We supply technology-class kits to a large school catalogue group, which reopens our prices every year. We need a wooden toy car kit, pushed by an electrically driven propeller, with four wheels and a small roofed cab.

1. Volume is 50,000 kits a year. The aim is €2.30 ex works without cells, with room to come down at the next price talks.
2. Pupils from age 10 build it with wood glue and their hands. A teacher helps with a soldering iron. There are no clamps or presses.
3. Built, it must fit a storage tray of 160 × 90 × 95 mm (length, width, height), including everything that turns.
4. Ready to run, it weighs at most 120 g.
5. It runs at 3 V on two zinc-carbon AA cells, which schools stock (at most 14.5 mm across and 50.5 mm long). It draws about 2 W and runs for 0.4 hours in all on one set.
6. It starts by itself on a hard, level classroom floor, also when the cells are half spent.
7. Built by a beginner, it strays no more than 1 m sideways in 3 m.
8. Pupils must be able to see and trace the whole circuit, and stop the car with one finger.
9. A palm leaning on the roof, 50 N straight down and spread over it, must not break or bend anything. A 20 N upward tug on one end of a cell must not pull anything loose.
10. It is used indoors and dry, and must pass EN 71 and EN IEC 62115.
11. Our shop works wood, moulds plastics and presses, bends and turns metal. We have suppliers for wire goods, plating, rubber, foam, printed board, castings, and imported electrical parts.

The designer's answer:

## What 3 V has to push

The car weighs about 105 g, or 1.03 N. With a friction coefficient of 0.4 in wooden bearings, 2 mm axles and 37 mm wheels, the drag at the floor is 1.03 × 0.4 × 1/18.5 = 0.022 N. Rolling losses bring the starting force to an estimated 0.03 N. Wheels of half the diameter would double the bearing drag to 0.045 N.

At 3 V and 0.65 A the car draws 1.95 W. Running for 0.4 h uses 0.26 Ah. The tip ring's drag adds to both.

The other load is the palm on the roof. The cab's middle is 76 mm behind the front axle on an 88 mm wheelbase, so the rear axle takes 50 × 76/88 = 43 N. With the car's own weight, that is 22 N per rear wheel.

## Where the propeller goes

| Choice | Taken | Alternative | Why the alternative loses |
|---|---|---|---|
| Propeller place | rear, pushing | front, pulling | it would meet walls and hands first |
| Drive | straight on the motor shaft | geared down, 90 mm propeller | at equal power, thrust grows by (90/80)^(2/3), only 8%; gears add cost and friction, and the tips would run 1 mm off the floor |
| Axle bearings | four blocks, 9 mm thick | two cross beams, 39 mm long | the beams add about 9 g, and a 2.5 mm hole 39 mm deep wanders |
| Wheels | moulded cups | wooden discs of the same size | about 8.6 g each takes the car past 120 g; every disc also needs boring to a press fit |

The shaft runs 46 mm above the floor. An 80 mm propeller therefore clears the floor by 6 mm and reaches 86 mm high. It stays inside the 81 mm width over the wheels.

The cells go in front to balance the motor. Their 30 g sits 26.5 mm ahead of mid-wheelbase (795 g mm), and the motor's 17 g sits about 55 mm behind it (about 935 g mm).

## Propeller torque against the motor

A 130-size 3 V motor is a cheap standard size that suits 2 W. Without its tip ring, the propeller needs about 0.9 mN m at 6,600 rpm, and the motor stalls at 2 mN m on these cells. The ring's drag loads the motor further and slows it. Its rated torque is only 0.7 mN m, so it runs above its rating. That stays open: the car needs flatter blades or a motor rated for the propeller and its ring, unless the motor's maker allows this load for 0.4 h.

Thrust behind the cab is estimated at 0.08 N on fresh cells and 0.06 N on half-spent ones, before the tip ring and the fuse take their share.

The propeller has three blades, a ring round their tips and a 17 mm spinner. Three crush ribs in its bore grip the 2 mm shaft. Thrust pushes it further on, and a step stops it 3.5 mm short of the motor's face. The motor's own bearings carry it.

## Axles that a beginner gets square

If pupils glue the blocks on by eye, an error of 1 mm between two blocks 30 mm apart turns the axle by 1.9°. So each block drops into a housing 1.5 mm deep under the deck, with 0.2 mm of play. The pair is then square within 0.2/30, or 0.4°.

If both axles err in opposite directions, the car turns on a radius of 88/0.0133 = 6.6 m and strays 0.7 m in 3 m. The axles' 0.5 mm of play in their holes can add to that. At worst it turns each axle by a further 0.5/38.4, the radius drops to 88/0.0394 = 2.2 m and the car misses the target. Holes and housings must both be tighter: 1 m in 3 m needs a 5 m radius, so the axles may be out of parallel by at most 88/5000 = 0.0176. Which fits pine can hold without binding has to be tested.

The housings also set the end float. Each wheel hub stops 0.8 mm from its block, 1.6 mm in all, and housing play makes that 1.4 to 1.8 mm.

The floor pushes on each wheel 10.3 mm outboard of where the axle bears in its block. The bending stress is 22 × 10.3 / 0.785 = 290 MPa. A palm 10 mm off centre makes it 380 MPa. Drawn mild steel wire yields at about 400 MPa, which leaves almost no margin, so the axle is C45 hardened to 30 HRC, which yields at about 700 MPa.

## Holding wheels on without glue

Only 3 mm of each wheel's bore is tight, by 0.02 to 0.14 mm on a plated axle. A slip fit ahead of it starts the wheel square. I estimate 30 to 120 N to press a wheel home, usually about 90 N. This fit alone holds the wheel, so bore and axle are both gauged. PP creeps, so the loosest fit needs a pull test after some weeks.

## Planks, posts and the palm

Deck and roof are cut from one 44 × 4 mm pine strip, so the shop stocks one size of plank. The deck fits between the wheels with 2.5 mm each side, less up to 0.9 mm when an axle slides over.

Each post carries 12.5 N. The deck bends most under the front posts: 6.8 N × 52 mm / 117 mm³ = 3 MPa along the grain, where pine bears 40 MPa or more. Over the rear blocks the housings leave 2.5 mm; were the whole width that thin, it would see 25 × 12 / 46 = 6.5 MPa.

The roof is weakest across its grain. A spread palm gives 25 × (16 − 11) / 165 = 0.8 MPa, against roughly 3 MPa for pine.

## Pieces and processes at 50,000 a year

| Piece | Count | Material | Process | What it asks of the shape |
|---|---|---|---|---|
| Deck | 1 | pine | crosscut, housings routed | round reliefs in the housing corners |
| Roof | 1 | pine | crosscut | plain rectangle |
| Post | 4 | pine | crosscut against one stop | equal lengths |
| Axle block | 4 | pine | crosscut, drilled in a jig | hole located from the glue face |
| Axle | 2 | steel C45, nickel | cut and chamfered in a header, hardened, plated | plain rod |
| Wheel | 4 | PP | injection moulded | draft, thin walls, one mould for all four |
| Propeller | 1 | PP | injection moulded | cored spinner, tip ring drafted both ways from the parting line |
| Pads | 2 | foam tape | die-cut | rounded corners |

The motor is bought complete, and so is the two-cell holder with its leads, resettable fuse and open knife switch.

## A circuit to follow with a finger

The circuit is one loop: cells, switch blade, fuse, two leads and motor. Swinging the blade up stops the motor, and the car coasts to a halt. There is no board. Zinc-carbon cells give about 3 A into a dead short, which the 26 AWG leads bear.

The fuse lies behind the holder, with one leg on the plus tag and the red lead on the other. It holds 0.9 A and trips at 1.8 A, so a short trips it, but a motor stalled at 1.3 A may not. How hot that motor gets must be measured before release. The fuse's resistance of about 0.1 Ω takes 0.07 V from the motor.

The leads are cut to 80 and 95 mm outside the holder, which leaves little slack near the blades. They are hooked through the terminals on top of the motor and soldered. If the air blows forwards, they have to be unsoldered and swapped.

## Building and mending

1. Glue the blocks into the deck.
2. Press one wheel on each axle, pass the axle through its blocks and press on the second wheel.
3. Stick down the holder.
4. Press the propeller on the motor, then stick the motor down.
5. Solder the leads while the top is open.
6. Glue on the posts and roof, then fit the cells.

The cells lift out ahead of the roof. A worn motor can be unsoldered, peeled off and drawn out rearwards, since the posts stand 24 mm apart and the motor is 20.1 mm wide.

## Check against the brief

| Need | Verdict |
|---|---|
| Price | not costed; quotes and shop times must show €2.30 or less, with room to come down; direct drive, one plank strip, one wheel mould and the standard motor and holder serve it; the fuse adds cost |
| Built by pupils | to be tested; 120 N on a tight wheel is hard for a 10-year-old |
| Tray | met: 140.5 × 81 × 86 mm in 160 × 90 × 95 mm |
| 120 g | met by estimate: 105 g |
| 3 V, 2 W, 0.4 h | 3 V met; the largest cells fit, as 2 × 14.5 = 29 mm goes into 29.6 mm and 50.5 mm leaves the spring 2.8 mm; 1.95 W and run time to be tested with the tip ring on |
| Self-starting | to be tested; 0.08 and 0.06 N, less what the tip ring and the fuse take, against 0.03 N |
| Within 1 m in 3 m | missed in the worst case, when the axles' play adds in full; 0.7 m from the housings alone; usual straying to be tested |
| Visible circuit, one-finger stop | met, except that the insides of the motor and the fuse are hidden, the cells partly hide the holder's contacts, and the car coasts after the switch opens; the buyer must say whether this will do |
| 50 N palm | wood and axles met by calculation; wheels to be tested |
| 20 N tug on a cell | to be tested; about 0.12 MPa at the edge of the tape |
| EN 71, EN IEC 62115 | to be tested |

Weak spots, of which I accept only the last, as the brief spreads the palm:

- The propeller has no guard. Blunt PP blades and low torque limit the harm, but the safety test must settle it. Bare blade tips would strike a finger at 28 m/s, so a smooth ring, 1 mm thick and 3 mm wide, is moulded round them within the same 80 mm. It leaves the blades open to fingers and hair from front and back, and the thrust it costs has to be measured.
- Alkaline or rechargeable cells give more short-circuit current and are ruled out in the instructions. Pupils will fit them anyway, so the red lead has a resettable fuse at the holder that carries 0.65 A and trips on a short; it costs a little thrust. A tripped fuse is hot to touch, which the safety test must settle too.
- The posts are butt-glued on end grain, so a sideways knock can break them off. They need housings like the blocks', or the buyer's word that butt joints will do.
- The full 50 N on one point of the roof gives at least 2.4 MPa across the grain, close to splitting it.

## Loose axles

The model that follows still has them. They hold up the car's release, because they break the 1 m limit.

design.py (build123d, millimetres) builds the pieces and their assembly, and ends with product, the parts list, where each made piece names the folder of its shop programs. Its other words: bodies: what moves as one, the first standing still; joins: how the copies of a body hold; joints: a tree, each at 0 in the pose drawn; holds_by: the pair that keeps a setting, or hand, or load; flexible: thin and springy; stops: copies that meet at the end of a range; rolls: how it runs on the floor; cables: drawn only; order: each copy with the way it comes from, and how far; show: about six seconds of the product at work; along: threaded on before the wire is fixed; bends: pressed aside as the other moves; yearly: how many are made in a year; spec: the ratings, loads, sizes and flows of such a product; drives: what moves each axis; tolerances: datums, sizes and fits that matter, by piece. Part 1 of 2:

FILE: design.py
"""Wooden propeller car: a classroom kit, pushed by an air screw on a 3 V motor.

The car faces -y; y = 0 is the deck's front edge, x = 0 its centre plane, +x its left side.
"""

import math

from build123d import *


# Running gear
WHEEL_D = 37
AXLE_Z = WHEEL_D / 2
FRONT_AXLE_Y = 16
WHEELBASE = 88
AXLE_YS = (FRONT_AXLE_Y, FRONT_AXLE_Y + WHEELBASE)
AXLE_D = 2  # standard toy axle
AXLE_LIMITS = (-0.025, 0.025)  # before plating
AXLE_L = 78
AXLE_CHAMFER = 0.3
END_FLOAT = 1.6  # both sides together
PRESS_BORE = 1.93
PRESS_BORE_LIMITS = (-0.035, 0.03)
LEAD_IN = 0.4
DRAFT = 1
SLOPE = math.tan(math.radians(DRAFT))
INNER_SLOPE = math.tan(math.radians(3))  # of the wheel's hollow and inner lugs

# Wooden frame
PLANK_W = 44
PLANK_T = 4
ARRIS = 0.3  # the long edges of the planed strips are eased
DECK_L = 125
ROOF_L = 62
CAB_Y = 92  # middle of the roof and of its posts
POST_W = 8
POST_H = 33
POST_PITCH_X = 32
POST_PITCH_Y = 48
BLOCK_L = 20
BLOCK_T = 9
BLOCK_H = 21  # below the deck
BLOCK_PITCH = 30
AXLE_DROP = 15  # from the deck's underside
AXLE_HOLE = 2.5
AXLE_HOLE_MOUTH = 3.1
HOUSING_DEPTH = 1.5  # each block is let into the deck, which sets the end float and keeps the axles square
HOUSING_PLAY = 0.2  # both sides together
HOUSING_LEAD_IN = 0.3
HOUSING_CORNER = 0.5  # of the lead-in
HOUSING_RELIEF_D = 3  # the cutter runs out into each corner, to clear the block's edges
HOUSING_W = BLOCK_T + HOUSING_PLAY
HOUSING_L = BLOCK_L + HOUSING_PLAY
HOUSING_RELIEF_PITCH = tuple(size - HOUSING_RELIEF_D * math.cos(math.radians(45)) for size in (BLOCK_T, BLOCK_L))
BLOCK_PLACES = [(side * BLOCK_PITCH / 2, y) for y in AXLE_YS for side in (1, -1)]
DECK_Z = AXLE_Z + AXLE_DROP
DECK_TOP = DECK_Z + PLANK_T

# Wheel: depths run inward from its outer face
WHEEL_W = 16
WHEEL_WALL = 1.2
WHEEL_FILLET = 0.6  # inside the cup
FACE_R = 13.6
FACE_T = 1.5
RIM_R = 14.5
RIM_STEP = 0.5
RIM_GROOVE = 0.3  # between the face and the rim's bead, wide and deep
RIM_EDGE = 0.4
SIDEWALL_DEPTH = 2.2
SHOULDER_R = 2.6
CARCASS_R = 17.2  # between the outer lugs
INNER_CARCASS_R = 17.8  # between the inner lugs
BAND_R = 18.2  # between the fine ribs
BAND_FROM = 7.8
BAND_TO = 11  # the mould parts here
LUGS = 20
LUG_ROOT_R = 14.3
LUG_ROOT_W = 2.9
LUG_TIP_W = 2.4
LUG_DEPTH = 1.1
LUG_CHAMFER = 0.8
RIBS = 60
RIB_W = 1.4
SPOKES = 6
SPOKE_W = 2.7
GUSSET_T = 0.9  # behind each spoke, at its root
GUSSET_H = 4.5  # at the hub; it falls to the rim's height
WINDOW_FROM = 6
WINDOW_TO = 10.9
WINDOW_CORNER = 0.9
DIMPLE_D = 1.3
DIMPLE_CIRCLE_R = 3.9
RING_OUTER_R = 2
RING_INNER_R = 1.3
RELIEF = 0.4  # depth of ring and dimples
HUB_D = 5  # at its end
HUB_GRIP = 3  # only the bottom of the bore is tight, so that about 90 N of a hand presses the wheel home
HUB_GUIDE_D = (2.05, 2.15)  # a tapered slip fit before it starts the wheel square
HUB_GUIDE_L = 5
HUB_MOUTH_D = 2.9  # the rest of the bore is clear of the axle
FACE_X = AXLE_L / 2 + FACE_T  # the axle bottoms in both hubs
HUB_L = FACE_X - (BLOCK_PITCH + BLOCK_T + END_FLOAT) / 2  # the hubs run against the blocks

# Double-sided foam tape
TAPE_T = 1
TAPE_CORNER = 1
HOLDER_PAD = (22, 48)
MOTOR_PAD = (13, 19)

# Cells, IEC R6 (AA)
CELL_D = 14.3
CELL_L = 50.3
CELL_BUTTON_D = 5.1
CELL_BUTTON_H = 1.2
CELL_EDGE = 0.5
CELL_RIM = 1  # the jacket is rolled over both ends
CELL_PLATE_D = 9
CELL_GROOVE = 0.4  # between the rolled rim and the end plate

# Holder for two AA cells, with its knife switch; its origin is the middle of its lower front edge
HOLDER_Y = 4.5
HOLDER_Z = DECK_TOP + TAPE_T
HOLDER_L = 58
HOLDER_W = 32
HOLDER_H = 15
HOLDER_WALL = 1.2
HOLDER_BILGE = 3
END_WALL = 1.3
END_CORNER = 5
END_EDGE = 0.4
CELL_PITCH = 15
CELL_Z = 8.3
SIDE_H = 8.5
EAR_L = 16
EAR_PITCH = 32
EAR_MIDDLE = 28.5
EAR_WRAP = 45  # degrees over the cell
EAR_TOP = 14.4
EAR_CORNER = 1.5
DIVIDER_T = 1
DIVIDER_H = 4
DIVIDER_FIN = 2  # it runs up the rear wall, between the two contacts
RECESS_D = 7.5
RECESS_DEPTH = 0.7
BOSS_H = 0.6  # behind each recess
SLOT_W = 2
SLOT_H = 7.5
LEAD_D = 1.2
LEAD_HOLE = 1.6
TAG_REACH = 6.5  # from an eyelet to its lead
TAG_ANGLE = 45
TAG_W = 2.4
LEAD_X = CELL_PITCH / 2 - TAG_REACH * math.sin(math.radians(TAG_ANGLE))
LEAD_Z = CELL_Z - TAG_REACH * math.cos(math.radians(TAG_ANGLE))
STRIP_T = 0.3  # blade and tags
EYELET_D = 2.5
EYELET_WALL = 0.25
EYELET_FLANGE_D = 4.6
EYELET_FLANGE_T = 0.3
PETALS = 6
PETAL_R = 2.6
PETAL_W = 1.2
PETAL_H = 0.6
SPRING_WIRE = 0.5
SEAT_Y = END_WALL + BOSS_H  # the contacts lie on the bosses
SPRING_L = HOLDER_L - 2 * (SEAT_Y + STRIP_T) - EYELET_FLANGE_T - CELL_L  # as fitted; 7 free
SPRING_COILS = ((180, 1.55, 0), (450, 1.55, 0), (570, 3, 0), (630, 3.7, 0.4), (1560, 2.1, SPRING_L - SPRING_WIRE), (1740, 2, SPRING_L - SPRING_WIRE))  # angle, radius, rise
KNIFE_L = 33  # from the pivot
KNIFE_W = 6
KNIFE_RIB_FROM = 14.5
KNIFE_RIB_TO = 27.5
KNIFE_RIB_W = 2.6
KNIFE_RIB_H = 0.5
KNIFE_PLAY = 0.05  # on its eyelet, whose flange pinches it
KNIFE_ANGLE = 36
KNIFE_SHUT = 20
KNIFE_OPEN = 154  # against the right side wall
STOP_RISE = CELL_PITCH * math.sin(math.radians(KNIFE_SHUT)) - KNIFE_W / 2  # from the contact's eyelet to the shut blade's edge
STOP_FROM = 3  # a lug of the tray stops the blade, outboard of the contact
STOP_LUG = (3.5, 1.5, 1.2)  # long, wide, and high off the wall
JAW_T = 0.1  # the contact is a leaf of spring strip
JAW_W = 3
JAW_SEAT_D = 4  # a pad on the boss makes its foot up to a tag's thickness
JAW_ROOT = 1.8  # where it leaves the spring's eye
JAW_KNEE = 0.2  # its root arches so far clear of the blade
JAW_REACH = 4.6  # from the eyelet to the crease that bears on the blade
JAW_PINCH = 0.2  # the blade lifts the crease so far, and no further as it goes home: 1.1 N at 650 MPa
JAW_LIP = 0.9
JAW_FLARE = 30  # leads the blade in

# Resettable fuse in the red lead, 0.9 A; it lies behind the holder and shares its origin
FUSE_D = 7.4
FUSE_T = 3
FUSE_Y = HOLDER_L + 7
FUSE_Z = 0.8  # its middle, so that it clears the deck
FUSE_WIRE = 0.6
FUSE_PITCH = 5.1  # of its legs
FUSE_END = (LEAD_X + FUSE_PITCH, HOLDER_L + 2, LEAD_Z)  # the red lead is soldered on here

# Motor, size 130; z = 0 is the can's closed end, the shaft points to +z, the flats face y
MOTOR_Y = DECK_L
MOTOR_D = 20.1
MOTOR_FLATS = 15.1
MOTOR_Z = DECK_TOP + TAPE_T + MOTOR_FLATS / 2
CAN_L = 20
CAN_WALL = 0.5
CAN_EDGE = 0.9
CAN_CORNER = 1.5  # blends the flats into the round sides
NOSE_D = 6.1
NOSE_H = 1.6
CAN_TAB_W = 2.2
CAN_TAB_L = 2
CAN_TAB_IN = 1.8
CAN_TAB_SLIT = 0.7
CAN_SLIT_L = 1.2
CAP_L = 5
CAP_EDGE = 1.2
CAP_SPIGOT = 1.5
CAP_WALL = 1.2
CAP_ROOM = (13, 11)
CAP_BOSS_D = 9
CAP_BOSS_H = 2.2
CAP_NOTCH_W = 3.6
CAP_NOTCH_DEPTH = 2.2
CAP_NOTCH_EDGE = 0.4
SHAFT_D = 2
SHAFT_OUT = 9
SHAFT_L = 37
JOURNAL_D = 2.04

# Inside the motor, as in any of its size
BUSH_L = 2
MAGNET_L = 13
MAGNET_W = 10.6
MAGNET_BORE = 13.4
MAGNET_STOP = (1, 3)
CLIP_WIRE = 0.6
CLIP_W = 10.4
CLIP_L = 13
CLIP_BEND = 2
CLIP_Z = -2
ARMATURE_Z = -10
ARMATURE_D = 12.6
ARMATURE_L = 9
ARMATURE_CORE_D = 4.4
POLES = 3
POLE_W = 2
SHOE_T = 0.9
SHOE_GAP = 1.8
COIL_FROM = 2.6
COIL_TO = 4.7
COIL_T = 1.2
COMMUTATOR_D = 3.6
COMMUTATOR_L = 6
COMMUTATOR_FLANGE = (6, 1)
COMMUTATOR_GAP = 0.3
WASHER_D = 4
WASHER_T = 0.4
SHAFT_FLOAT = 0.1
BRUSH_Z = -22
BRUSH_W = 2
BRUSH_T = 0.15
BRUSH_FACE = 3
BRUSH_PRESS = 0.03
TERMINAL_X = 4.8
TERMINAL_T = 0.3
TERMINAL_H = 2.6
TERMINAL_EYE = 1
BUSH_Z = NOSE_H - CAN_WALL - BUSH_L
CAP_FLOOR_Z = CAP_WALL - CAN_L - CAP_L

# Propeller: z = 0 is the spinner's open end, the air leaves toward +z
PROP_D = 80
PROP_BLADES = 3
PROP_LEAN = 12
PROP_BORE = 2.05
PROP_BORE_L = 5.5  # the shaft stops on a step in it
CRUSH_RIBS = 3  # along the bore; the shaft flattens their crests
CRUSH_D = 1.8  # between the crests
CRUSH_R = 0.4
PROP_CORE_D = 1.4  # cores the boss out beyond that step
PROP_Y = MOTOR_Y + SHAFT_OUT - PROP_BORE_L
SPINNER_D = 17
SPINNER_SKIRT = 6.5
SPINNER_DOME = 3
SPINNER_WALL = 1.2
PROP_BOSS_D = 4.2
BLADE_Z = 4  # where the blades' flat backs cross their own axes
BLADE_EDGE = 0.7
BLADE_CHORD = 14  # of the sections, before the outline trims them
BLADE_SECTIONS = ((5, 30, 0.9), (14, 24, 0.7), (23, 19, 0.55), (32, 15, 0.4), (41, 12, 0.25))  # radius, pitch angle, camber
BLADE_OUTLINE = ((7, -3.8), (14, -5), (24, -5.5), (33, -4.4), (37.5, -3), (39.4, -1.5), (PROP_D / 2, 0.6), (39.6, 2.1), (38.4, 2.8))  # along the leading edge and round the tip
BLADE_HEEL = (7, 3.8)  # the trailing edge runs straight to here
TIP_RING_T = 1  # the ring keeps fingers off the blades' tips
TIP_RING_FROM = 2
TIP_RING_TO = 5
TIP_RING_EDGE = 0.3

LOW = (Align.CENTER, Align.CENTER, Align.MIN)
HIGH = (Align.CENTER, Align.CENTER, Align.MAX)


def strip(width, thickness, length):
    """A length of planed strip, its grain along z."""
    with BuildPart() as wood:
        with BuildSketch():
            RectangleRounded(width, thickness, ARRIS)
        extrude(amount=length)
    return wood.part


def make_deck():
    underside = Plane.XZ.offset(PLANK_T / 2)
    with BuildPart() as deck:
        add(strip(PLANK_W, PLANK_T, DECK_L))
        # Four blind housings for the axle blocks, and their lead-ins
        with BuildSketch(underside):
            with Locations(*BLOCK_PLACES):
                Rectangle(HOUSING_W, HOUSING_L)
                with GridLocations(*HOUSING_RELIEF_PITCH, 2, 2):
                    Circle(HOUSING_RELIEF_D / 2)
        extrude(amount=-HOUSING_DEPTH, mode=Mode.SUBTRACT)
        with BuildSketch(underside.offset(-HOUSING_LEAD_IN)):
            with Locations(*BLOCK_PLACES):
                RectangleRounded(HOUSING_W, HOUSING_L, HOUSING_CORNER)
        extrude(amount=HOUSING_LEAD_IN, taper=-45, mode=Mode.SUBTRACT)
    return deck.part


def make_roof():
    return strip(PLANK_W, PLANK_T, ROOF_L)


def make_post():
    return strip(POST_W, POST_W, POST_H)


def make_axle_block():
    with BuildPart() as block:
        add(strip(BLOCK_T, BLOCK_L, BLOCK_H + HOUSING_DEPTH))
        for side in (-1, 1):
            with Locations(Plane((side * BLOCK_T / 2, 0, BLOCK_H - AXLE_DROP), z_dir=(side, 0, 0))):
                CounterSinkHole(AXLE_HOLE / 2, AXLE_HOLE_MOUTH / 2, counter_sink_angle=90)
    return block.part


def make_axle():
    with BuildPart() as axle:
        Cylinder(AXLE_D / 2, AXLE_L)
        chamfer(axle.edges().filter_by(GeomType.CIRCLE), AXLE_CHAMFER)
    return axle.part


def make_wheel():
    """One moulding, open on its inner side."""
    tread_r, band_w, inner_w = WHEEL_D / 2, BAND_TO - BAND_FROM, WHEEL_W - BAND_TO
    lug_r = BAND_R - band_w * SLOPE
    lug_corner_r = lug_r - (BAND_FROM - LUG_DEPTH - LUG_CHAMFER) * SLOPE
    buried_r = CARCASS_R - WHEEL_WALL / 2
    shoulder, shoulder_inside = (CARCASS_R, SIDEWALL_DEPTH), (CARCASS_R - WHEEL_WALL, SIDEWALL_DEPTH + WHEEL_WALL)
    bead, rim_root, hub_root = (RIM_R, RIM_STEP), (RIM_R - WHEEL_WALL - RIM_STEP, FACE_T), (HUB_D / 2 + HUB_L * SLOPE, FACE_T)
    grip_end = FACE_T + HUB_GRIP
    guide_end = grip_end + HUB_GUIDE_L
    with BuildPart() as wheel:
        # Tread: outer lugs, a band of fine ribs, and inner lugs staggered by half a pitch
        with BuildSketch(Plane.XY.offset(BAND_FROM)):
            with PolarLocations(0, LUGS):
                Polygon((FACE_R, -LUG_ROOT_W / 2), (tread_r, -LUG_TIP_W / 2), (tread_r, LUG_TIP_W / 2), (FACE_R, LUG_ROOT_W / 2), align=None)
        extrude(amount=-BAND_FROM, taper=DRAFT)
        with BuildSketch(Plane.XY.offset(BAND_TO)):
            with PolarLocations(tread_r, RIBS):
                Rectangle(2 * (tread_r - CARCASS_R), RIB_W)
        extrude(amount=-band_w, taper=DRAFT)
        with BuildSketch(Plane.XY.offset(BAND_TO)):
            with PolarLocations(tread_r, LUGS, start_angle=180 / LUGS):
                Rectangle(2 * (tread_r - CARCASS_R), LUG_TIP_W)
        extrude(amount=inner_w, taper=DRAFT)
        # All three rows are trimmed to the tyre's round outline
        with BuildSketch(Plane.XZ):
            Polygon(
                (LUG_ROOT_R, LUG_DEPTH), (lug_corner_r - LUG_CHAMFER, LUG_DEPTH), (lug_corner_r, LUG_DEPTH + LUG_CHAMFER), (lug_r, BAND_FROM),
                (tread_r - band_w * SLOPE, BAND_FROM), (tread_r, BAND_TO), (tread_r - inner_w * INNER_SLOPE, WHEEL_W),
                (CARCASS_R, WHEEL_W), (buried_r, SIDEWALL_DEPTH + SHOULDER_R * 3 / 4), (LUG_ROOT_R, SIDEWALL_DEPTH + RIM_STEP), align=None)
        revolve(axis=Axis.Z, mode=Mode.INTERSECT)
        # The cup: face and rim, carcass, hollow, hub, and the stepped bore
        with BuildSketch(Plane.XZ) as cup:
            Polygon(
                (0, 0), (FACE_R, 0), (FACE_R, RIM_STEP + RIM_GROOVE), (FACE_R + RIM_GROOVE, RIM_STEP + RIM_GROOVE), (FACE_R + RIM_GROOVE, RIM_STEP), bead, (RIM_R, SIDEWALL_DEPTH),
                shoulder, (CARCASS_R + (BAND_FROM - SIDEWALL_DEPTH) * SLOPE, BAND_FROM), (lug_r, BAND_FROM), (BAND_R, BAND_TO),
                (INNER_CARCASS_R, BAND_TO), (INNER_CARCASS_R - inner_w * SLOPE, WHEEL_W),
                (shoulder_inside[0] + (WHEEL_W - shoulder_inside[1]) * INNER_SLOPE, WHEEL_W), shoulder_inside, (RIM_R - WHEEL_WALL, shoulder_inside[1]),
                rim_root, hub_root, (HUB_D / 2, HUB_L),
                (HUB_MOUTH_D / 2 + LEAD_IN, HUB_L), (HUB_MOUTH_D / 2, HUB_L - LEAD_IN), (HUB_MOUTH_D / 2 - (HUB_L - guide_end) * SLOPE, guide_end + LEAD_IN),
                (HUB_GUIDE_D[1] / 2, guide_end), (HUB_GUIDE_D[0] / 2, grip_end + LEAD_IN), (PRESS_BORE / 2, grip_end), (PRESS_BORE / 2, FACE_T), (0, FACE_T), align=None)
            for corner, radius in ((bead, RIM_EDGE), (shoulder, SHOULDER_R), (shoulder_inside, SHOULDER_R - WHEEL_WALL), (rim_root, WHEEL_FILLET), (hub_root, WHEEL_FILLET)):
                fillet(cup.vertices().sort_by_distance((*corner, 0))[0], radius)
        revolve(axis=Axis.Z)
        # A gusset behind each spoke carries the tread's load from the rim to the hub
        with BuildPart():
            with BuildSketch(Plane.XY.offset(FACE_T)):
                with PolarLocations(HUB_MOUTH_D / 2, SPOKES):
                    Rectangle(FACE_R - HUB_MOUTH_D / 2, GUSSET_T, align=(Align.MIN, Align.CENTER))
            extrude(amount=GUSSET_H, taper=DRAFT)
            with BuildSketch(Plane.XZ):
                Polygon((HUB_MOUTH_D / 2, 0), (RIM_R, 0), (RIM_R, SIDEWALL_DEPTH + WHEEL_WALL / 2), (HUB_MOUTH_D / 2, FACE_T + GUSSET_H), align=None)
            revolve(axis=Axis.Z, mode=Mode.INTERSECT)
        # Windows between the spokes
        with BuildSketch() as windows:
            Circle(WINDOW_TO)
            RegularPolygon(WINDOW_FROM, SPOKES, major_radius=False, mode=Mode.SUBTRACT)
            with PolarLocations(WINDOW_TO, SPOKES):
                Rectangle(2 * WINDOW_TO, SPOKE_W, mode=Mode.SUBTRACT)
            fillet(windows.vertices(), WINDOW_CORNER)
        extrude(amount=FACE_T, mode=Mode.SUBTRACT)
        # Ring and dimples round the centre
        with BuildSketch():
            Circle(RING_OUTER_R)
            Circle(RING_INNER_R, mode=Mode.SUBTRACT)
            with PolarLocations(DIMPLE_CIRCLE_R, SPOKES, start_angle=180 / SPOKES):
                Circle(DIMPLE_D / 2)
        extrude(amount=RELIEF, mode=Mode.SUBTRACT)
    return wheel.part


def blade_plane(radius, angle):
    """A blade's section: x runs along the chord to the leading edge, y out of the cambered face."""
    pitch = math.radians(angle)
    return Plane((radius, 0, BLADE_Z), x_dir=(0, -math.cos(pitch), -math.sin(pitch)), z_dir=(1, 0, 0))


def make_propeller():
    half, spinner_r = BLADE_CHORD / 2, SPINNER_D / 2
    with BuildPart() as blade:
        for radius, angle, camber in BLADE_SECTIONS:
            with BuildSketch(blade_plane(radius, angle)):
                with BuildLine():
                    Polyline((-half, BLADE_EDGE), (-half, 0), (half, 0), (half, BLADE_EDGE))
                    ThreePointArc((half, BLADE_EDGE), (0, BLADE_EDGE + camber), (-half, BLADE_EDGE))
                make_face()
        loft()
        with BuildSketch():
            with BuildLine():
                Spline(*BLADE_OUTLINE, tangents=(Vector(BLADE_OUTLINE[1]) - BLADE_OUTLINE[0], Vector(BLADE_HEEL) - BLADE_OUTLINE[-1]))
                Polyline(BLADE_OUTLINE[-1], BLADE_HEEL, BLADE_OUTLINE[0])
            make_face()
            Circle(PROP_D / 2 - TIP_RING_T / 2, mode=Mode.INTERSECT)  # the blade ends inside the tip ring
        extrude(amount=BLADE_CHORD, both=True, mode=Mode.INTERSECT)
    with BuildPart() as propeller:
        # Spinner, widest where the mould parts
        with BuildSketch(Plane.XZ):
            with BuildLine():
                crown_r = spinner_r - (SPINNER_SKIRT - BLADE_Z) * SLOPE
                Polyline((0, SPINNER_SKIRT + SPINNER_DOME), (0, 0), (spinner_r - BLADE_Z * SLOPE, 0), (spinner_r, BLADE_Z), (crown_r, SPINNER_SKIRT))
                EllipticalCenterArc((0, SPINNER_SKIRT), crown_r, SPINNER_DOME, arc_size=90)
            make_face()
        revolve(axis=Axis.Z)
        with PolarLocations(0, PROP_BLADES):
            add(blade.part)
        # A ring round the blades' tips, thickest where the mould parts
        with BuildSketch(Plane.XZ) as ring:
            outer_r, inner_r = PROP_D / 2, PROP_D / 2 - TIP_RING_T
            front_draft, back_draft = (BLADE_Z - TIP_RING_FROM) * SLOPE, (TIP_RING_TO - BLADE_Z) * SLOPE
            Polygon(
                (inner_r, BLADE_Z), (inner_r + front_draft, TIP_RING_FROM), (outer_r - front_draft, TIP_RING_FROM),
                (outer_r, BLADE_Z), (outer_r - back_draft, TIP_RING_TO), (inner_r + back_draft, TIP_RING_TO), align=None)
            fillet([v for v in ring.vertices() if abs(v.Y - BLADE_Z) > TIP_RING_EDGE], TIP_RING_EDGE)
        revolve(axis=Axis.Z)
        # Hollow under the dome, round a boss that grips the shaft
        with BuildSketch(Plane.XZ) as room:
            room_r, room_h = spinner_r - SPINNER_WALL, SPINNER_SKIRT + SPINNER_DOME - SPINNER_WALL
            Polygon((PROP_BOSS_D / 2, 0), (room_r, 0), (room_r - SPINNER_SKIRT * SLOPE, room_h - SPINNER_WALL), (PROP_BOSS_D / 2 + room_h * SLOPE, room_h), align=None)
            fillet(room.vertices().sort_by(Axis.Y)[-2:], SPINNER_WALL / 2)
        revolve(axis=Axis.Z, mode=Mode.SUBTRACT)
        with Locations(Plane.YX):
            CounterSinkHole(PROP_BORE / 2, PROP_BORE / 2 + LEAD_IN, PROP_BORE_L, 90)
        # Crush ribs, whose round noses lead the shaft in
        with PolarLocations(CRUSH_D / 2 + CRUSH_R, CRUSH_RIBS):
            with Locations((0, 0, LEAD_IN + CRUSH_R)):
                Sphere(CRUSH_R)
                Cylinder(CRUSH_R, PROP_BORE_L - LEAD_IN - CRUSH_R, align=LOW)
        Cylinder(PROP_CORE_D / 2, room_h, align=LOW, mode=Mode.SUBTRACT)
    return propeller.part


def tape(width, length):
    with BuildPart() as pad:
        with BuildSketch():
            RectangleRounded(width, length, TAPE_CORNER)
        extrude(amount=TAPE_T)
    return pad.part


def make_holder_pad():
    return tape(*HOLDER_PAD)


def make_motor_pad():
    return tape(*MOTOR_PAD)


def make_cell():
    with BuildPart() as cell:
        Cylinder(CELL_D / 2, CELL_L - CELL_BUTTON_H, align=LOW)
        fillet(cell.edges().filter_by(GeomType.CIRCLE), CELL_EDGE)
        with BuildSketch(Plane.XY, Plane.XY.offset(CELL_L - CELL_BUTTON_H)):
            Circle(CELL_D / 2 - CELL_RIM)
            Circle(CELL_PLATE_D / 2, mode=Mode.SUBTRACT)
        extrude(amount=CELL_GROOVE, both=True, mode=Mode.SUBTRACT)
        Cylinder(CELL_BUTTON_D / 2, CELL_L, align=LOW)
    return cell.part


def trough_outline(inset, floor):
    """The section round both cells, so far inside the holder's sides."""
    ear_r = (HOLDER_W - CELL_PITCH) / 2 - inset
    with BuildSketch() as outline:
        with Locations((0, floor)):
            Rectangle(HOLDER_W - 2 * inset, CELL_Z + ear_r - floor, align=(Align.CENTER, Align.MIN))
        fillet(outline.vertices().group_by(Axis.Y)[-1], ear_r)
        fillet(outline.vertices().group_by(Axis.Y)[0], HOLDER_BILGE - inset)
    return outline.sketch


def make_holder_tray():
    ear_r = (HOLDER_W - CELL_PITCH) / 2
    ends = (Plane.XZ, Plane((0, HOLDER_L, 0), x_dir=(-1, 0, 0), z_dir=(0, 1, 0)))
    cells = [(side * CELL_PITCH / 2, CELL_Z) for side in (-1, 1)]
    with BuildPart() as tray:
        # Trough, whose sides curve over the cells
        with BuildSketch(Plane.XZ.offset(-END_WALL)):
            add(trough_outline(0, 0))
            add(trough_outline(HOLDER_WALL, CELL_Z - CELL_D / 2), mode=Mode.SUBTRACT)
            reach = 2 * ear_r / math.tan(math.radians(EAR_WRAP))
            Polygon(*cells, (CELL_PITCH / 2 + reach, CELL_Z + 2 * ear_r), (-CELL_PITCH / 2 - reach, CELL_Z + 2 * ear_r), align=None, mode=Mode.SUBTRACT)
            Rectangle(DIVIDER_T, DIVIDER_H, align=(Align.CENTER, Align.MIN))
        extrude(amount=2 * END_WALL - HOLDER_L)
        # Two ears a side are left standing
        with BuildSketch(Plane.YZ) as side_view:
            Rectangle(HOLDER_L, SIDE_H, align=Align.MIN)
            with Locations(*[(EAR_MIDDLE + side * EAR_PITCH / 2, 0) for side in (-1, 1)]):
                Rectangle(EAR_L, EAR_TOP, align=(Align.CENTER, Align.MIN))
            fillet([v for v in side_view.vertices() if 0 < v.X < HOLDER_L and v.Y > 0], EAR_CORNER)
        extrude(amount=HOLDER_W, both=True, mode=Mode.INTERSECT)
        # End walls, each with two recessed seats for eyelets
        for end in ends:
            with BuildPart() as wall:
                with BuildSketch(end) as plate:
                    Rectangle(HOLDER_W, HOLDER_H, align=(Align.CENTER, Align.MIN))
                    fillet(plate.vertices().group_by(Axis.Y)[-1], END_CORNER)
                extrude(amount=-END_WALL)
                fillet([e for e in wall.faces().sort_by_distance(end.origin + end.z_dir + (0, 0, CELL_Z))[0].edges() if e.center().Z > 0], END_EDGE)
            for depth, mode in ((SEAT_Y, Mode.ADD), (RECESS_DEPTH, Mode.SUBTRACT)):
                with BuildSketch(end):
                    with Locations(*cells):
                        Circle(RECESS_D / 2)
                extrude(amount=-depth, mode=mode)
        with Locations((0, HOLDER_L - END_WALL, 0)):
            Box(DIVIDER_T, DIVIDER_FIN, EAR_TOP, align=(Align.CENTER, Align.MAX, Align.MIN))
        # The pad under the switch contact, and the lug on which the shut blade rests
        jaw = Plane(aft(CELL_PITCH / 2, SEAT_Y, CELL_Z) * Rot(Z=-KNIFE_SHUT))
        with BuildSketch(jaw):
            Circle(JAW_SEAT_D / 2)
        extrude(amount=STRIP_T - JAW_T)
        with BuildSketch(jaw.offset(-BOSS_H)):
            with Locations((-STOP_FROM, STOP_RISE)):
                Rectangle(*STOP_LUG[:2], align=Align.MAX)
        extrude(amount=STOP_LUG[2])
        # The eyelets' holes, the slot in the front wall, and a hole for each lead in the rear one
        with BuildSketch(ends[0]):
            with Locations(*cells):
                Circle(EYELET_D / 2)
        extrude(amount=-HOLDER_L, mode=Mode.SUBTRACT)
        with BuildSketch(ends[0]):
            with Locations((0, CELL_Z)):
                Rectangle(SLOT_W, SLOT_H)
        extrude(amount=-END_WALL, mode=Mode.SUBTRACT)
        with BuildSketch(ends[1]):
            with Locations((-LEAD_X, LEAD_Z), (LEAD_X, LEAD_Z)):
                Circle(LEAD_HOLE / 2)
        extrude(amount=-END_WALL, mode=Mode.SUBTRACT)
    return tray.part


def eyelet(grip):
    """A brass eyelet as set: its flange on z = grip, its split end curled into petals against the recess."""
    floor, shank_r, bore_r = RECESS_DEPTH - SEAT_Y, EYELET_D / 2, EYELET_D / 2 - EYELET_WALL
    crest = (bore_r + PETAL_R) / 2
    with BuildPart() as part:
        with BuildSketch(Plane.XZ):
            with BuildLine():
                Polyline((shank_r, floor), (shank_r, grip), (EYELET_FLANGE_D / 2, grip), (EYELET_FLANGE_D / 2, grip + EYELET_FLANGE_T), (bore_r, grip + EYELET_FLANGE_T), (bore_r, floor))
                ThreePointArc((bore_r, floor), (crest, floor - PETAL_H), (PETAL_R, floor))
                Line((PETAL_R, floor), (PETAL_R - EYELET_WALL, floor))
                ThreePointArc((PETAL_R - EYELET_WALL, floor), (crest, floor - PETAL_H + EYELET_WALL), (shank_r, floor))
            make_face()
        revolve(axis=Axis.Z)
        with BuildSketch(Plane.XY.offset(floor)):
            Circle(2 * PETAL_R)
            with PolarLocations(PETAL_R, PETALS):
                Rectangle(2 * PETAL_R, PETAL_W, mode=Mode.SUBTRACT)
        extrude(amount=-2 * PETAL_H, mode=Mode.SUBTRACT)
    return part.part


def make_plus_eyelet():
    return eyelet(STRIP_T)


def make_spring_eyelet():
    return eyelet(STRIP_T + SPRING_WIRE)


def make_cell_spring():
    """A conical spring whose inner eye lies under an eyelet's flange."""
    points = []
    for (a0, r0, h0), (a1, r1, h1) in zip(SPRING_COILS, SPRING_COILS[1:]):
        for angle in range(a0, a1, 30):
            share = (angle - a0) / (a1 - a0)
            points.append(Vector(0, r0 + (r1 - r0) * share, SPRING_WIRE / 2 + h0 + (h1 - h0) * share).rotate(Axis.Z, angle))
    with BuildPart() as spring:
        with BuildLine() as coil:
            Spline(*points)
        with BuildSketch(Plane(coil.line @ 0, z_dir=coil.line % 0)):
            Circle(SPRING_WIRE / 2)
        sweep()
    return spring.part


def make_switch_blade():
    with BuildPart() as knife:
        with BuildSketch():
            with Locations(((KNIFE_L - KNIFE_W / 2) / 2, 0)):
                SlotOverall(KNIFE_L + KNIFE_W / 2, KNIFE_W)
            Circle((EYELET_D + KNIFE_PLAY) / 2, mode=Mode.SUBTRACT)
        extrude(amount=STRIP_T)
        # The pressed rib: a bead on the front, its hollow behind
        bead_r = (KNIFE_RIB_W**2 / 4 + KNIFE_RIB_H**2) / (2 * KNIFE_RIB_H)
        for radius, top, mode in ((bead_r, 0, Mode.ADD), (bead_r - STRIP_T, STRIP_T, Mode.SUBTRACT)):
            with BuildPart(mode=mode):
                bead_axis = Axis((0, 0, bead_r - KNIFE_RIB_H), (1, 0, 0))
                with BuildSketch(Plane.XY.offset(bead_axis.position.Z)):
                    with Locations(((KNIFE_RIB_FROM + KNIFE_RIB_TO) / 2, 0)):
                        SlotCenterToCenter(KNIFE_RIB_TO - KNIFE_RIB_FROM - KNIFE_RIB_W, 2 * radius)
                    split(bisect_by=Plane.XZ)
                revolve(axis=bead_axis)
                split(bisect_by=Plane.XY.offset(top), keep=Keep.BOTTOM)
    return knife.part


def make_switch_contact():
    """A leaf, drawn free, that arches over the blade's edge and presses the blade onto the boss with one crease."""
    foot, crease = STRIP_T - JAW_T, STRIP_T - JAW_PINCH
    underside = [
        (-EYELET_FLANGE_D / 2, foot), (JAW_ROOT, foot), (STOP_RISE, STRIP_T + JAW_KNEE),
        (JAW_REACH, crease), (JAW_REACH + JAW_LIP, crease + JAW_LIP * math.tan(math.radians(JAW_FLARE)))]
    with BuildPart() as contact:
        with BuildSketch(Plane.YZ):
            with BuildLine():
                Polyline(*underside)
                offset(amount=JAW_T, side=Side.LEFT)
            make_face()
        extrude(amount=EYELET_FLANGE_D, both=True)
        with BuildSketch():
            Circle(EYELET_FLANGE_D / 2)
            Rectangle(JAW_W, JAW_REACH + JAW_LIP, align=(Align.CENTER, Align.MIN))
            Circle(EYELET_D / 2, mode=Mode.SUBTRACT)
        extrude(amount=JAW_REACH, mode=Mode.INTERSECT)
    return contact.part


def make_lead_tag():
    with BuildPart() as tag:
        with BuildSketch():
            Circle(EYELET_FLANGE_D / 2)
            with Locations((0, -TAG_REACH / 2)):
                SlotCenterToCenter(TAG_REACH, TAG_W, rotation=90)
            Circle(EYELET_D / 2, mode=Mode.SUBTRACT)
        extrude(amount=STRIP_T)
    return tag.part


def make_fuse():
    """One leg runs in through the holder's rear wall to the plus tag; the red lead is soldered to the other."""
    legs = (
        ((LEAD_X, HOLDER_L + FUSE_WIRE, LEAD_Z), (LEAD_X, HOLDER_L - SEAT_Y, LEAD_Z)),
        ((FUSE_END[0], FUSE_END[1], FUSE_END[2] - FUSE_WIRE), FUSE_END))
    with BuildPart() as fuse:
        with Locations((LEAD_X + FUSE_PITCH / 2, FUSE_Y, FUSE_Z)):
            Cylinder(FUSE_D / 2, FUSE_T)
        for bend, end in legs:
            start = (bend[0], FUSE_Y - FUSE_D / 4, FUSE_Z)
            with BuildLine():
                Spline(start, bend, tangents=(Vector(0, -1, 0), Vector(end) - bend))
                Line(bend, end)
            with BuildSketch(Plane(start, z_dir=(0, -1, 0))):
                Circle(FUSE_WIRE / 2)
            sweep()
    return fuse.part


def can_outline(z, inset=0):
    """The motor's round section with its two flats."""
    with BuildSketch(Plane.XY.offset(z)) as outline:
        Circle(MOTOR_D / 2 - inset)
        Rectangle(MOTOR_D, MOTOR_FLATS - 2 * inset, mode=Mode.INTERSECT)
        fillet([v for v in outline.vertices() if abs(v.Y) > CAN_CORNER], CAN_CORNER - inset)
    return outline.sketch


def make_motor_can():
    with BuildPart() as can:
        extrude(can_outline(0), -CAN_L)
        fillet(can.faces().sort_by(Axis.Z)[-1].edges(), CAN_EDGE)
        Cylinder(NOSE_D / 2, NOSE_H, align=LOW)
        extrude(can_outline(-CAN_WALL, CAN_WALL), -CAN_L, mode=Mode.SUBTRACT)
        Cylinder(NOSE_D / 2 - CAN_WALL, 2 * (NOSE_H - CAN_WALL), mode=Mode.SUBTRACT)
        Cylinder(SHAFT_D / 2 + CAN_WALL, 2 * NOSE_H, mode=Mode.SUBTRACT)
        # Two stops on the lower flat, against which the clip presses the magnets
        with Locations(*[(side * CLIP_W / 2, -MAGNET_W / 2, ARMATURE_Z) for side in (-1, 1)]):
            Box(MAGNET_STOP[0], (MOTOR_FLATS - MAGNET_W - CAN_WALL) / 2, MAGNET_STOP[1], align=(Align.CENTER, Align.MAX, Align.CENTER))
        # Two tabs, slit free and bent into the end cap's notches
        with GridLocations(MOTOR_D, CAN_TAB_W + CAN_TAB_SLIT, 2, 2):
            with Locations((0, 0, -CAN_L)):
                Box(4 * CAN_WALL, CAN_TAB_SLIT, 2 * CAN_SLIT_L, mode=Mode.SUBTRACT)
        with BuildSketch(Plane.XZ):
            root, tip = math.sqrt(MOTOR_D**2 - CAN_TAB_W**2) / 2 - CAN_WALL / 10, MOTOR_D / 2 - CAN_TAB_IN
            Polygon((root, -CAN_L), (root - CAN_WALL, -CAN_L), (tip, -CAN_L - CAN_TAB_L + CAN_TAB_SLIT), (tip, -CAN_L - CAN_TAB_L), align=None)
            mirror(about=Plane.YZ)
        extrude(amount=CAN_TAB_W / 2, both=True)
    return can.part


def make_motor_cap():
    back = -CAN_L - CAP_L
    with BuildPart() as cap:
        extrude(can_outline(-CAN_L), -CAP_L)
        fillet(cap.faces().sort_by(Axis.Z)[0].edges(), CAP_EDGE)
        extrude(can_outline(-CAN_L, CAN_WALL), CAP_SPIGOT)
        with Locations((0, 0, back)):
            Cylinder(CAP_BOSS_D / 2, CAP_BOSS_H, align=HIGH)
        fillet(cap.faces().sort_by(Axis.Z)[0].edges(), CAP_EDGE)
        with BuildSketch(Plane.XY.offset(CAP_FLOOR_Z)):
            RectangleRounded(*CAP_ROOM, CAP_WALL)
        extrude(amount=CAP_L + CAP_SPIGOT, mode=Mode.SUBTRACT)
        # A round-bottomed notch with blended edges for each tab of the can
        with BuildSketch(Plane.XY.offset(-CAN_L)):
            with GridLocations(MOTOR_D, 0, 2, 1):
                SlotOverall(2 * CAP_NOTCH_DEPTH, CAP_NOTCH_W)
        extrude(amount=-CAP_L, mode=Mode.SUBTRACT)
        fillet([e for e in cap.edges(Select.NEW) if e.center().Z < -CAN_L - CAP_NOTCH_EDGE], CAP_NOTCH_EDGE)
        with Locations(*[(side * TERMINAL_X, MOTOR_FLATS / 2, BRUSH_Z) for side in (-1, 1)]):
            Box(TERMINAL_T, MOTOR_FLATS - CAP_ROOM[1] + 1, BRUSH_W, mode=Mode.SUBTRACT)
        Cylinder(JOURNAL_D / 2, 2 * SHAFT_L, mode=Mode.SUBTRACT)
    return cap.part


def make_motor_bush():
    with BuildPart() as bush:
        with BuildSketch(Plane.XY.offset(BUSH_Z)):
            Circle(NOSE_D / 2 - CAN_WALL)
            Circle(JOURNAL_D / 2, mode=Mode.SUBTRACT)
        extrude(amount=BUSH_L)
    return bush.part


def make_motor_magnet():
    with BuildPart() as magnet:
        with BuildSketch(Plane.XY.offset(ARMATURE_Z)):
            Circle(MOTOR_D / 2 - CAN_WALL)
            Circle(MAGNET_BORE / 2, mode=Mode.SUBTRACT)
            Rectangle(MOTOR_D, MAGNET_W, align=(Align.MIN, Align.CENTER), mode=Mode.INTERSECT)
        extrude(amount=MAGNET_L / 2, both=True)
    return magnet.part


def make_motor_clip():
    with BuildPart() as clip:
        with BuildLine(Plane.XZ) as bow:
            FilletPolyline((-CLIP_W / 2, -CLIP_L), (-CLIP_W / 2, 0), (CLIP_W / 2, 0), (CLIP_W / 2, -CLIP_L), radius=CLIP_BEND)
        with BuildSketch(Plane(bow.line @ 0, z_dir=bow.line % 0)):
            Circle(CLIP_WIRE / 2)
        sweep()
    return clip.part


def make_motor_brush():
    """A leaf that bears on the commutator, and its terminal, which stands out of the cap's upper flat."""
    top, root = MOTOR_FLATS / 2 + TERMINAL_H, CAP_ROOM[1] / 2 - CAP_WALL
    face, inner = COMMUTATOR_D / 2 - BRUSH_PRESS, TERMINAL_X - TERMINAL_T / 2
    with BuildPart() as brush:
        with BuildSketch():
            Polygon(
                (inner, top), (inner, root), (face, BRUSH_FACE / 2), (face, -BRUSH_FACE / 2), (face + BRUSH_T, -BRUSH_FACE / 2),
                (face + BRUSH_T, BRUSH_FACE / 2 - BRUSH_T), (inner + TERMINAL_T, root), (inner + TERMINAL_T, top), align=None)
        extrude(amount=BRUSH_W / 2, both=True)
        with Locations(Plane((TERMINAL_X, top - BRUSH_W / 2, 0), z_dir=(1, 0, 0))):
            Cylinder(TERMINAL_EYE / 2, 2 * TERMINAL_T, mode=Mode.SUBTRACT)
    return brush.part


def make_motor_shaft():
    with BuildPart() as shaft:
        with Locations((0, 0, SHAFT_OUT)):
            Cylinder(SHAFT_D / 2, SHAFT_L, align=HIGH)
        chamfer(shaft.edges().filter_by(GeomType.CIRCLE), AXLE_CHAMFER)
    return shaft.part


def make_motor_armature():
    # The stack of laminations is one solid
    with BuildPart() as stack:
        with BuildSketch(Plane.XY.offset(ARMATURE_Z)):
            Circle(ARMATURE_D / 2)
            Circle(ARMATURE_D / 2 - SHOE_T, mode=Mode.SUBTRACT)
            with PolarLocations(ARMATURE_D / 2, POLES, start_angle=180 / POLES):
                Rectangle(4 * SHOE_T, SHOE_GAP, mode=Mode.SUBTRACT)
            with PolarLocations(0, POLES):
                Rectangle((ARMATURE_D - SHOE_T) / 2, POLE_W, align=(Align.MIN, Align.CENTER))
            Circle(ARMATURE_CORE_D / 2)
            Circle(SHAFT_D / 2, mode=Mode.SUBTRACT)
        extrude(amount=ARMATURE_L / 2, both=True)
    return stack.part


def make_motor_coil():
    # The winding is one solid, without its ends to the commutator
    with BuildPart() as coil:
        with BuildSketch(Plane.YZ.offset(COIL_FROM)):
            with Locations((0, ARMATURE_Z)):
                RectangleRounded(POLE_W + 2 * COIL_T, ARMATURE_L + 2 * COIL_T, COIL_T)
                Rectangle(POLE_W, ARMATURE_L, mode=Mode.SUBTRACT)
        extrude(amount=COIL_TO - COIL_FROM)
    return coil.part


def make_motor_commutator():
    # The three bars and their insulating sleeve are one solid
    start = CAP_FLOOR_Z + SHAFT_FLOAT + WASHER_T
    with BuildPart() as commutator:
        with BuildSketch(Plane.XY.offset(start)):
            Circle(COMMUTATOR_D / 2)
            with PolarLocations(COMMUTATOR_D / 2, POLES):
                Rectangle(2 * COMMUTATOR_GAP, COMMUTATOR_GAP, mode=Mode.SUBTRACT)
        extrude(amount=COMMUTATOR_L)
        with Locations((0, 0, start + COMMUTATOR_L)):
            Cylinder(COMMUTATOR_FLANGE[0] / 2, COMMUTATOR_FLANGE[1], align=LOW)
        Cylinder(SHAFT_D / 2, 2 * SHAFT_L, mode=Mode.SUBTRACT)
    return commutator.part


def make_motor_washer():
    with BuildPart() as washer:
        with BuildSketch():
            Circle(WASHER_D / 2)
            Circle(SHAFT_D / 2, mode=Mode.SUBTRACT)
        extrude(amount=WASHER_T)
    return washer.part


def aft(x, y, z):
    """A place whose z points to the rear and whose y points up."""
    return Plane((x, y, z), x_dir=(-1, 0, 0), z_dir=(0, 1, 0)).location


def ahead(x, y, z):
    """A place whose z points to the front and whose y points up."""
    return Plane((x, y, z), x_dir=(1, 0, 0), z_dir=(0, -1, 0)).location


def inward(side, y, x):
    """A place on an axle, x out on the left (1) or right (-1), whose z points to the centre plane."""
    return Plane((side * x, y, AXLE_Z), x_dir=(0, 1, 0), z_dir=(-side, 0, 0)).location

CONTACT_Z = HOLDER_Z + CELL_Z
FRONT_SEAT_Y = HOLDER_Y + SEAT_Y
REAR_SEAT_Y = HOLDER_Y + HOLDER_L - SEAT_Y
pivot_seat = aft(-CELL_PITCH / 2, FRONT_SEAT_Y, CONTACT_Z)
jaw_seat = aft(CELL_PITCH / 2, FRONT_SEAT_Y, CONTACT_Z) * Rot(Z=-KNIFE_SHUT)
plus_seat = ahead(CELL_PITCH / 2, REAR_SEAT_Y, CONTACT_Z) * Rot(Z=-TAG_ANGLE)
minus_seat = ahead(-CELL_PITCH / 2, REAR_SEAT_Y, CONTACT_Z) * Rot(Z=TAG_ANGLE)
motor = aft(0, MOTOR_Y, MOTOR_Z)

if __name__ == "__main__":
    post, block, axle, wheel, cell = make_post(), make_axle_block(), make_axle(), make_wheel(), make_cell()
    plus_eyelet, spring_eyelet, spring, tag = make_plus_eyelet(), make_spring_eyelet(), make_cell_spring(), make_lead_tag()
    magnet, brush, coil, washer = make_motor_magnet(), make_motor_brush(), make_motor_coil(), make_motor_washer()
    assembly = Compound(children=[
        aft(0, 0, DECK_Z + PLANK_T / 2) * make_deck(),  # Deck-1
        *[Location((x, y, DECK_Z - BLOCK_H)) * block for x, y in BLOCK_PLACES],  # Axle block
        *[Location((side * POST_PITCH_X / 2, CAB_Y + end * POST_PITCH_Y / 2, DECK_TOP)) * post for end in (-1, 1) for side in (1, -1)],  # Post
        aft(0, CAB_Y - ROOF_L / 2, DECK_TOP + POST_H + PLANK_T / 2) * make_roof(),  # Roof-1
        *[inward(1, y, 0) * axle for y in AXLE_YS],  # Axle
        *[inward(side, y, FACE_X) * wheel for y in AXLE_YS for side in (1, -1)],  # Wheel
        Location((0, HOLDER_Y + HOLDER_L / 2, DECK_TOP)) * make_holder_pad(),  # Holder pad-1
        Location((0, HOLDER_Y, HOLDER_Z)) * make_holder_tray(),  # Holder tray-1
        *[seat * plus_eyelet for seat in (pivot_seat, plus_seat)],  # Plus eyelet
        *[seat * spring_eyelet for seat in (jaw_seat, minus_seat)],  # Spring eyelet
        *[seat * Pos(Z=STRIP_T) * spring for seat in (jaw_seat, minus_seat)],  # Cell spring
        *[seat * tag for seat in (plus_seat, minus_seat)],  # Lead tag
        Location((0, HOLDER_Y, HOLDER_Z)) * make_fuse(),  # Fuse-1
        jaw_seat * make_switch_contact(),  # Switch contact-1
        pivot_seat * Rot(Z=180 - KNIFE_ANGLE) * make_switch_blade(),  # Switch blade-1
        aft(CELL_PITCH / 2, FRONT_SEAT_Y + STRIP_T + SPRING_L, CONTACT_Z) * cell,  # Cell-1
        ahead(-CELL_PITCH / 2, REAR_SEAT_Y - STRIP_T - SPRING_L, CONTACT_Z) * cell,  # Cell-2
        Location((0, MOTOR_Y - CAN_L + MOTOR_PAD[1] / 2, DECK_TOP)) * make_motor_pad(),  # Motor pad-1
        motor * make_motor_can(),  # Motor can-1
        motor * make_motor_cap(),  # Motor cap-1
        motor * make_motor_bush(),  # Motor bush-1
        *[motor * Rot(Z=turn) * magnet for turn in (0, 180)],  # Motor magnet
        motor * Pos(0, (MAGNET_W + CLIP_WIRE) / 2, CLIP_Z) * make_motor_clip(),  # Motor clip-1
        *[motor * Pos(Z=BRUSH_Z) * Rot(Y=turn) * brush for turn in (180, 0)],  # Motor brush
        motor * make_motor_shaft(),  # Motor shaft-1
        motor * make_motor_armature(),  # Motor armature-1
        *[motor * Rot(Z=k * 360 / POLES) * coil for k in range(POLES)],  # Motor coil
        motor * make_motor_commutator(),  # Motor commutator-1
        *[motor * Pos(Z=z) * washer for z in (BUSH_Z - SHAFT_FLOAT - WASHER_T, CAP_FLOOR_Z + SHAFT_FLOAT)],  # Motor washer
        aft(0, PROP_Y, MOTOR_Z) * Rot(Z=90 + PROP_LEAN) * make_propeller(),  # Propeller-1
    ])

MOTOR = "toy DC motor FA-130, 3 V, 12000 rpm, terminals on top"
HOLDER = "battery holder 2 x AA with knife switch, 58 x 32 x 15, leads, resettable fuse 0.9 A, 3 V"
HOLDER_PARTS = ["Holder tray-1", "Plus eyelet-1", "Plus eyelet-2", "Spring eyelet-1", "Spring eyelet-2", "Cell spring-1", "Cell spring-2", "Lead tag-1", "Lead tag-2", "Fuse-1", "Switch contact-1", "Switch blade-1"]
STATOR = ["Motor can-1", "Motor cap-1", "Motor bush-1", "Motor magnet-1", "Motor magnet-2", "Motor clip-1", "Motor brush-1", "Motor brush-2"]
ROTOR = ["Motor shaft-1", "Motor armature-1", "Motor coil-1", "Motor coil-2", "Motor coil-3", "Motor commutator-1", "Motor washer-1", "Motor washer-2"]
CELL_TILT = math.radians(17)  # a cell slips in under its ears from the middle
TAG_END = (-LEAD_X, REAR_SEAT_Y, HOLDER_Z + LEAD_Z)  # of the black lead; the red one starts at the fuse
TERMINAL_END = (TERMINAL_X + TERMINAL_T / 2, MOTOR_Y + BRUSH_Z, MOTOR_Z + MOTOR_FLATS / 2 + TERMINAL_H - BRUSH_W / 2)
# Places and headings of the slack leads from the holder to the motor. They are cut to 80 and 95 outside the holder, too short to reach the blades.
RED_WAY = (((FUSE_END[0], HOLDER_Y + FUSE_END[1], HOLDER_Z + FUSE_END[2]), (0, 0, 1)), ((0.5, 74, 51.5), (-0.1, 1, 0.5)), ((0, 92, 56.5), (0, 1, 0.1)), ((0, 110, 57.7), (0.05, 1, 0)), ((5.8, 116, 57), (1, 0, -0.2)), ((11.5, 110, 55.4), (0, -1, -0.1)))
BLACK_WAY = ((TAG_END, (0, 1, 0)), ((-LEAD_X, HOLDER_Y + HOLDER_L + 0.5, HOLDER_Z + LEAD_Z), (0, 1, 0)), ((1.5, 68.5, 43), (1, 0.4, 0.4)), ((6.5, 70, 52.5), (0, 0.1, 1)), ((-9, 73.5, 64.5), (-1, 0.15, 0)), ((-19, 75, 55), (-0.1, 0.2, -1)), ((-15.5, 84, 45.5), (0.3, 1, -0.1)), ((-11.5, 98, 51.5), (0.3, 0.9, 0.7)))


def lead(side, colour, way):
    """A lead from the fuse or its tag, slack through the cab, to the motor's terminal on the same side."""
    x, y, z = TERMINAL_END
    points = [*way, ((side * x, y, z), (-side, 0, 0))]
    return {"d": LEAD_D, "finish": colour + " plastic", "through": [["frame", list(at), list(heading)] for at, heading in points]}


def axle_steps(name, axle, left, right):
    return [
        {"group": name, "steps": [{"put": [axle]}, {"put": [left], "from": [1, 0, 0], "travel": HUB_L + 5}]},
        {"put": ["@" + name], "from": [1, 0, 0], "travel": AXLE_L},
        {"put": [right], "from": [-1, 0, 0], "travel": HUB_L + 5},
    ]


product = {
    "name": "Wooden propeller car",
    "yearly": 50000,
    "pieces": {
        "Deck": {"folder": "deck", "material": "pine", "finish": "pine"},
        "Roof": {"folder": "roof", "material": "pine", "finish": "pine"},
        "Post": {"folder": "post", "material": "pine", "finish": "pine"},
        "Axle block": {"folder": "axle_block", "material": "pine", "finish": "pine"},
        "Axle": {"folder": "axle", "material": "steel C45", "finish": "nickel"},
        "Wheel": {"folder": "wheel", "material": "PP", "finish": "black plastic"},
        "Propeller": {"folder": "propeller", "material": "PP", "finish": "#d22a28 plastic"},
        # Both pads are PE foam tape, sticky on both sides
        "Holder pad": {"folder": "holder_pad", "material": "foam", "finish": "white foam"},
        "Motor pad": {"folder": "motor_pad", "material": "foam", "finish": "white foam"},
        "Cell": {"bought": "CELL AA", "finish": "#c9a93c paint", "grams": 15},  # zinc-carbon
        "Holder tray": {"bought": HOLDER, "material": "ABS", "finish": "black plastic", "grams": 4.9},
        "Plus eyelet": {"bought": HOLDER, "material": "brass", "finish": "brass", "grams": 0.1},
        "Spring eyelet": {"bought": HOLDER, "material": "brass", "finish": "brass", "grams": 0.1},
        "Cell spring": {"bought": HOLDER, "material": "spring steel", "finish": "nickel", "grams": 0.1, "flexible": True},
        "Lead tag": {"bought": HOLDER, "material": "brass", "finish": "brass", "grams": 0.06},
        "Fuse": {"bought": HOLDER, "finish": "#d9a62b plastic", "grams": 0.3},  # resettable
        "Switch contact": {"bought": HOLDER, "material": "spring steel", "finish": "nickel", "grams": 0.02, "flexible": True},
        "Switch blade": {"bought": HOLDER, "material": "steel", "finish": "nickel", "grams": 0.5},
        "Motor can": {"bought": MOTOR, "material": "steel", "finish": "zinc steel", "grams": 5.4},
        "Motor cap": {"bought": MOTOR, "material": "PA6", "finish": "#b8282a plastic", "grams": 1.1},
        "Motor bush": {"bought": MOTOR, "material": "sintered bronze", "finish": "bronze", "grams": 0.2},
        "Motor magnet": {"bought": MOTOR, "material": "ferrite", "finish": "dark grey paint", "grams": 1.9},
        "Motor clip": {"bought": MOTOR, "material": "spring steel", "finish": "steel", "grams": 0.08, "flexible": True},
        "Motor brush": {"bought": MOTOR, "material": "phosphor bronze", "finish": "brass", "grams": 0.05, "flexible": True},
        "Motor shaft": {"bought": MOTOR, "material": "steel", "finish": "steel", "grams": 0.9},
        "Motor armature": {"bought": MOTOR, "material": "electrical steel", "finish": "steel", "grams": 4},
        "Motor coil": {"bought": MOTOR, "material": "copper", "finish": "copper", "grams": 0.4},
        "Motor commutator": {"bought": MOTOR, "material": "copper", "finish": "copper", "grams": 0.2},
        "Motor washer": {"bought": MOTOR, "material": "PA6", "finish": "white plastic", "grams": 0.01},
    },
    # The press fit alone keeps a wheel on, so its bore and the axle are gauged
    "tolerances": {
        "Wheel": {"features": [{"at": [0, 0, FACE_T + HUB_GRIP / 2], "d": PRESS_BORE, "size": list(PRESS_BORE_LIMITS)}]},
        "Axle": {"features": [{"at": [AXLE_D / 2, 0, 0], "size": list(AXLE_LIMITS)}]},
    },
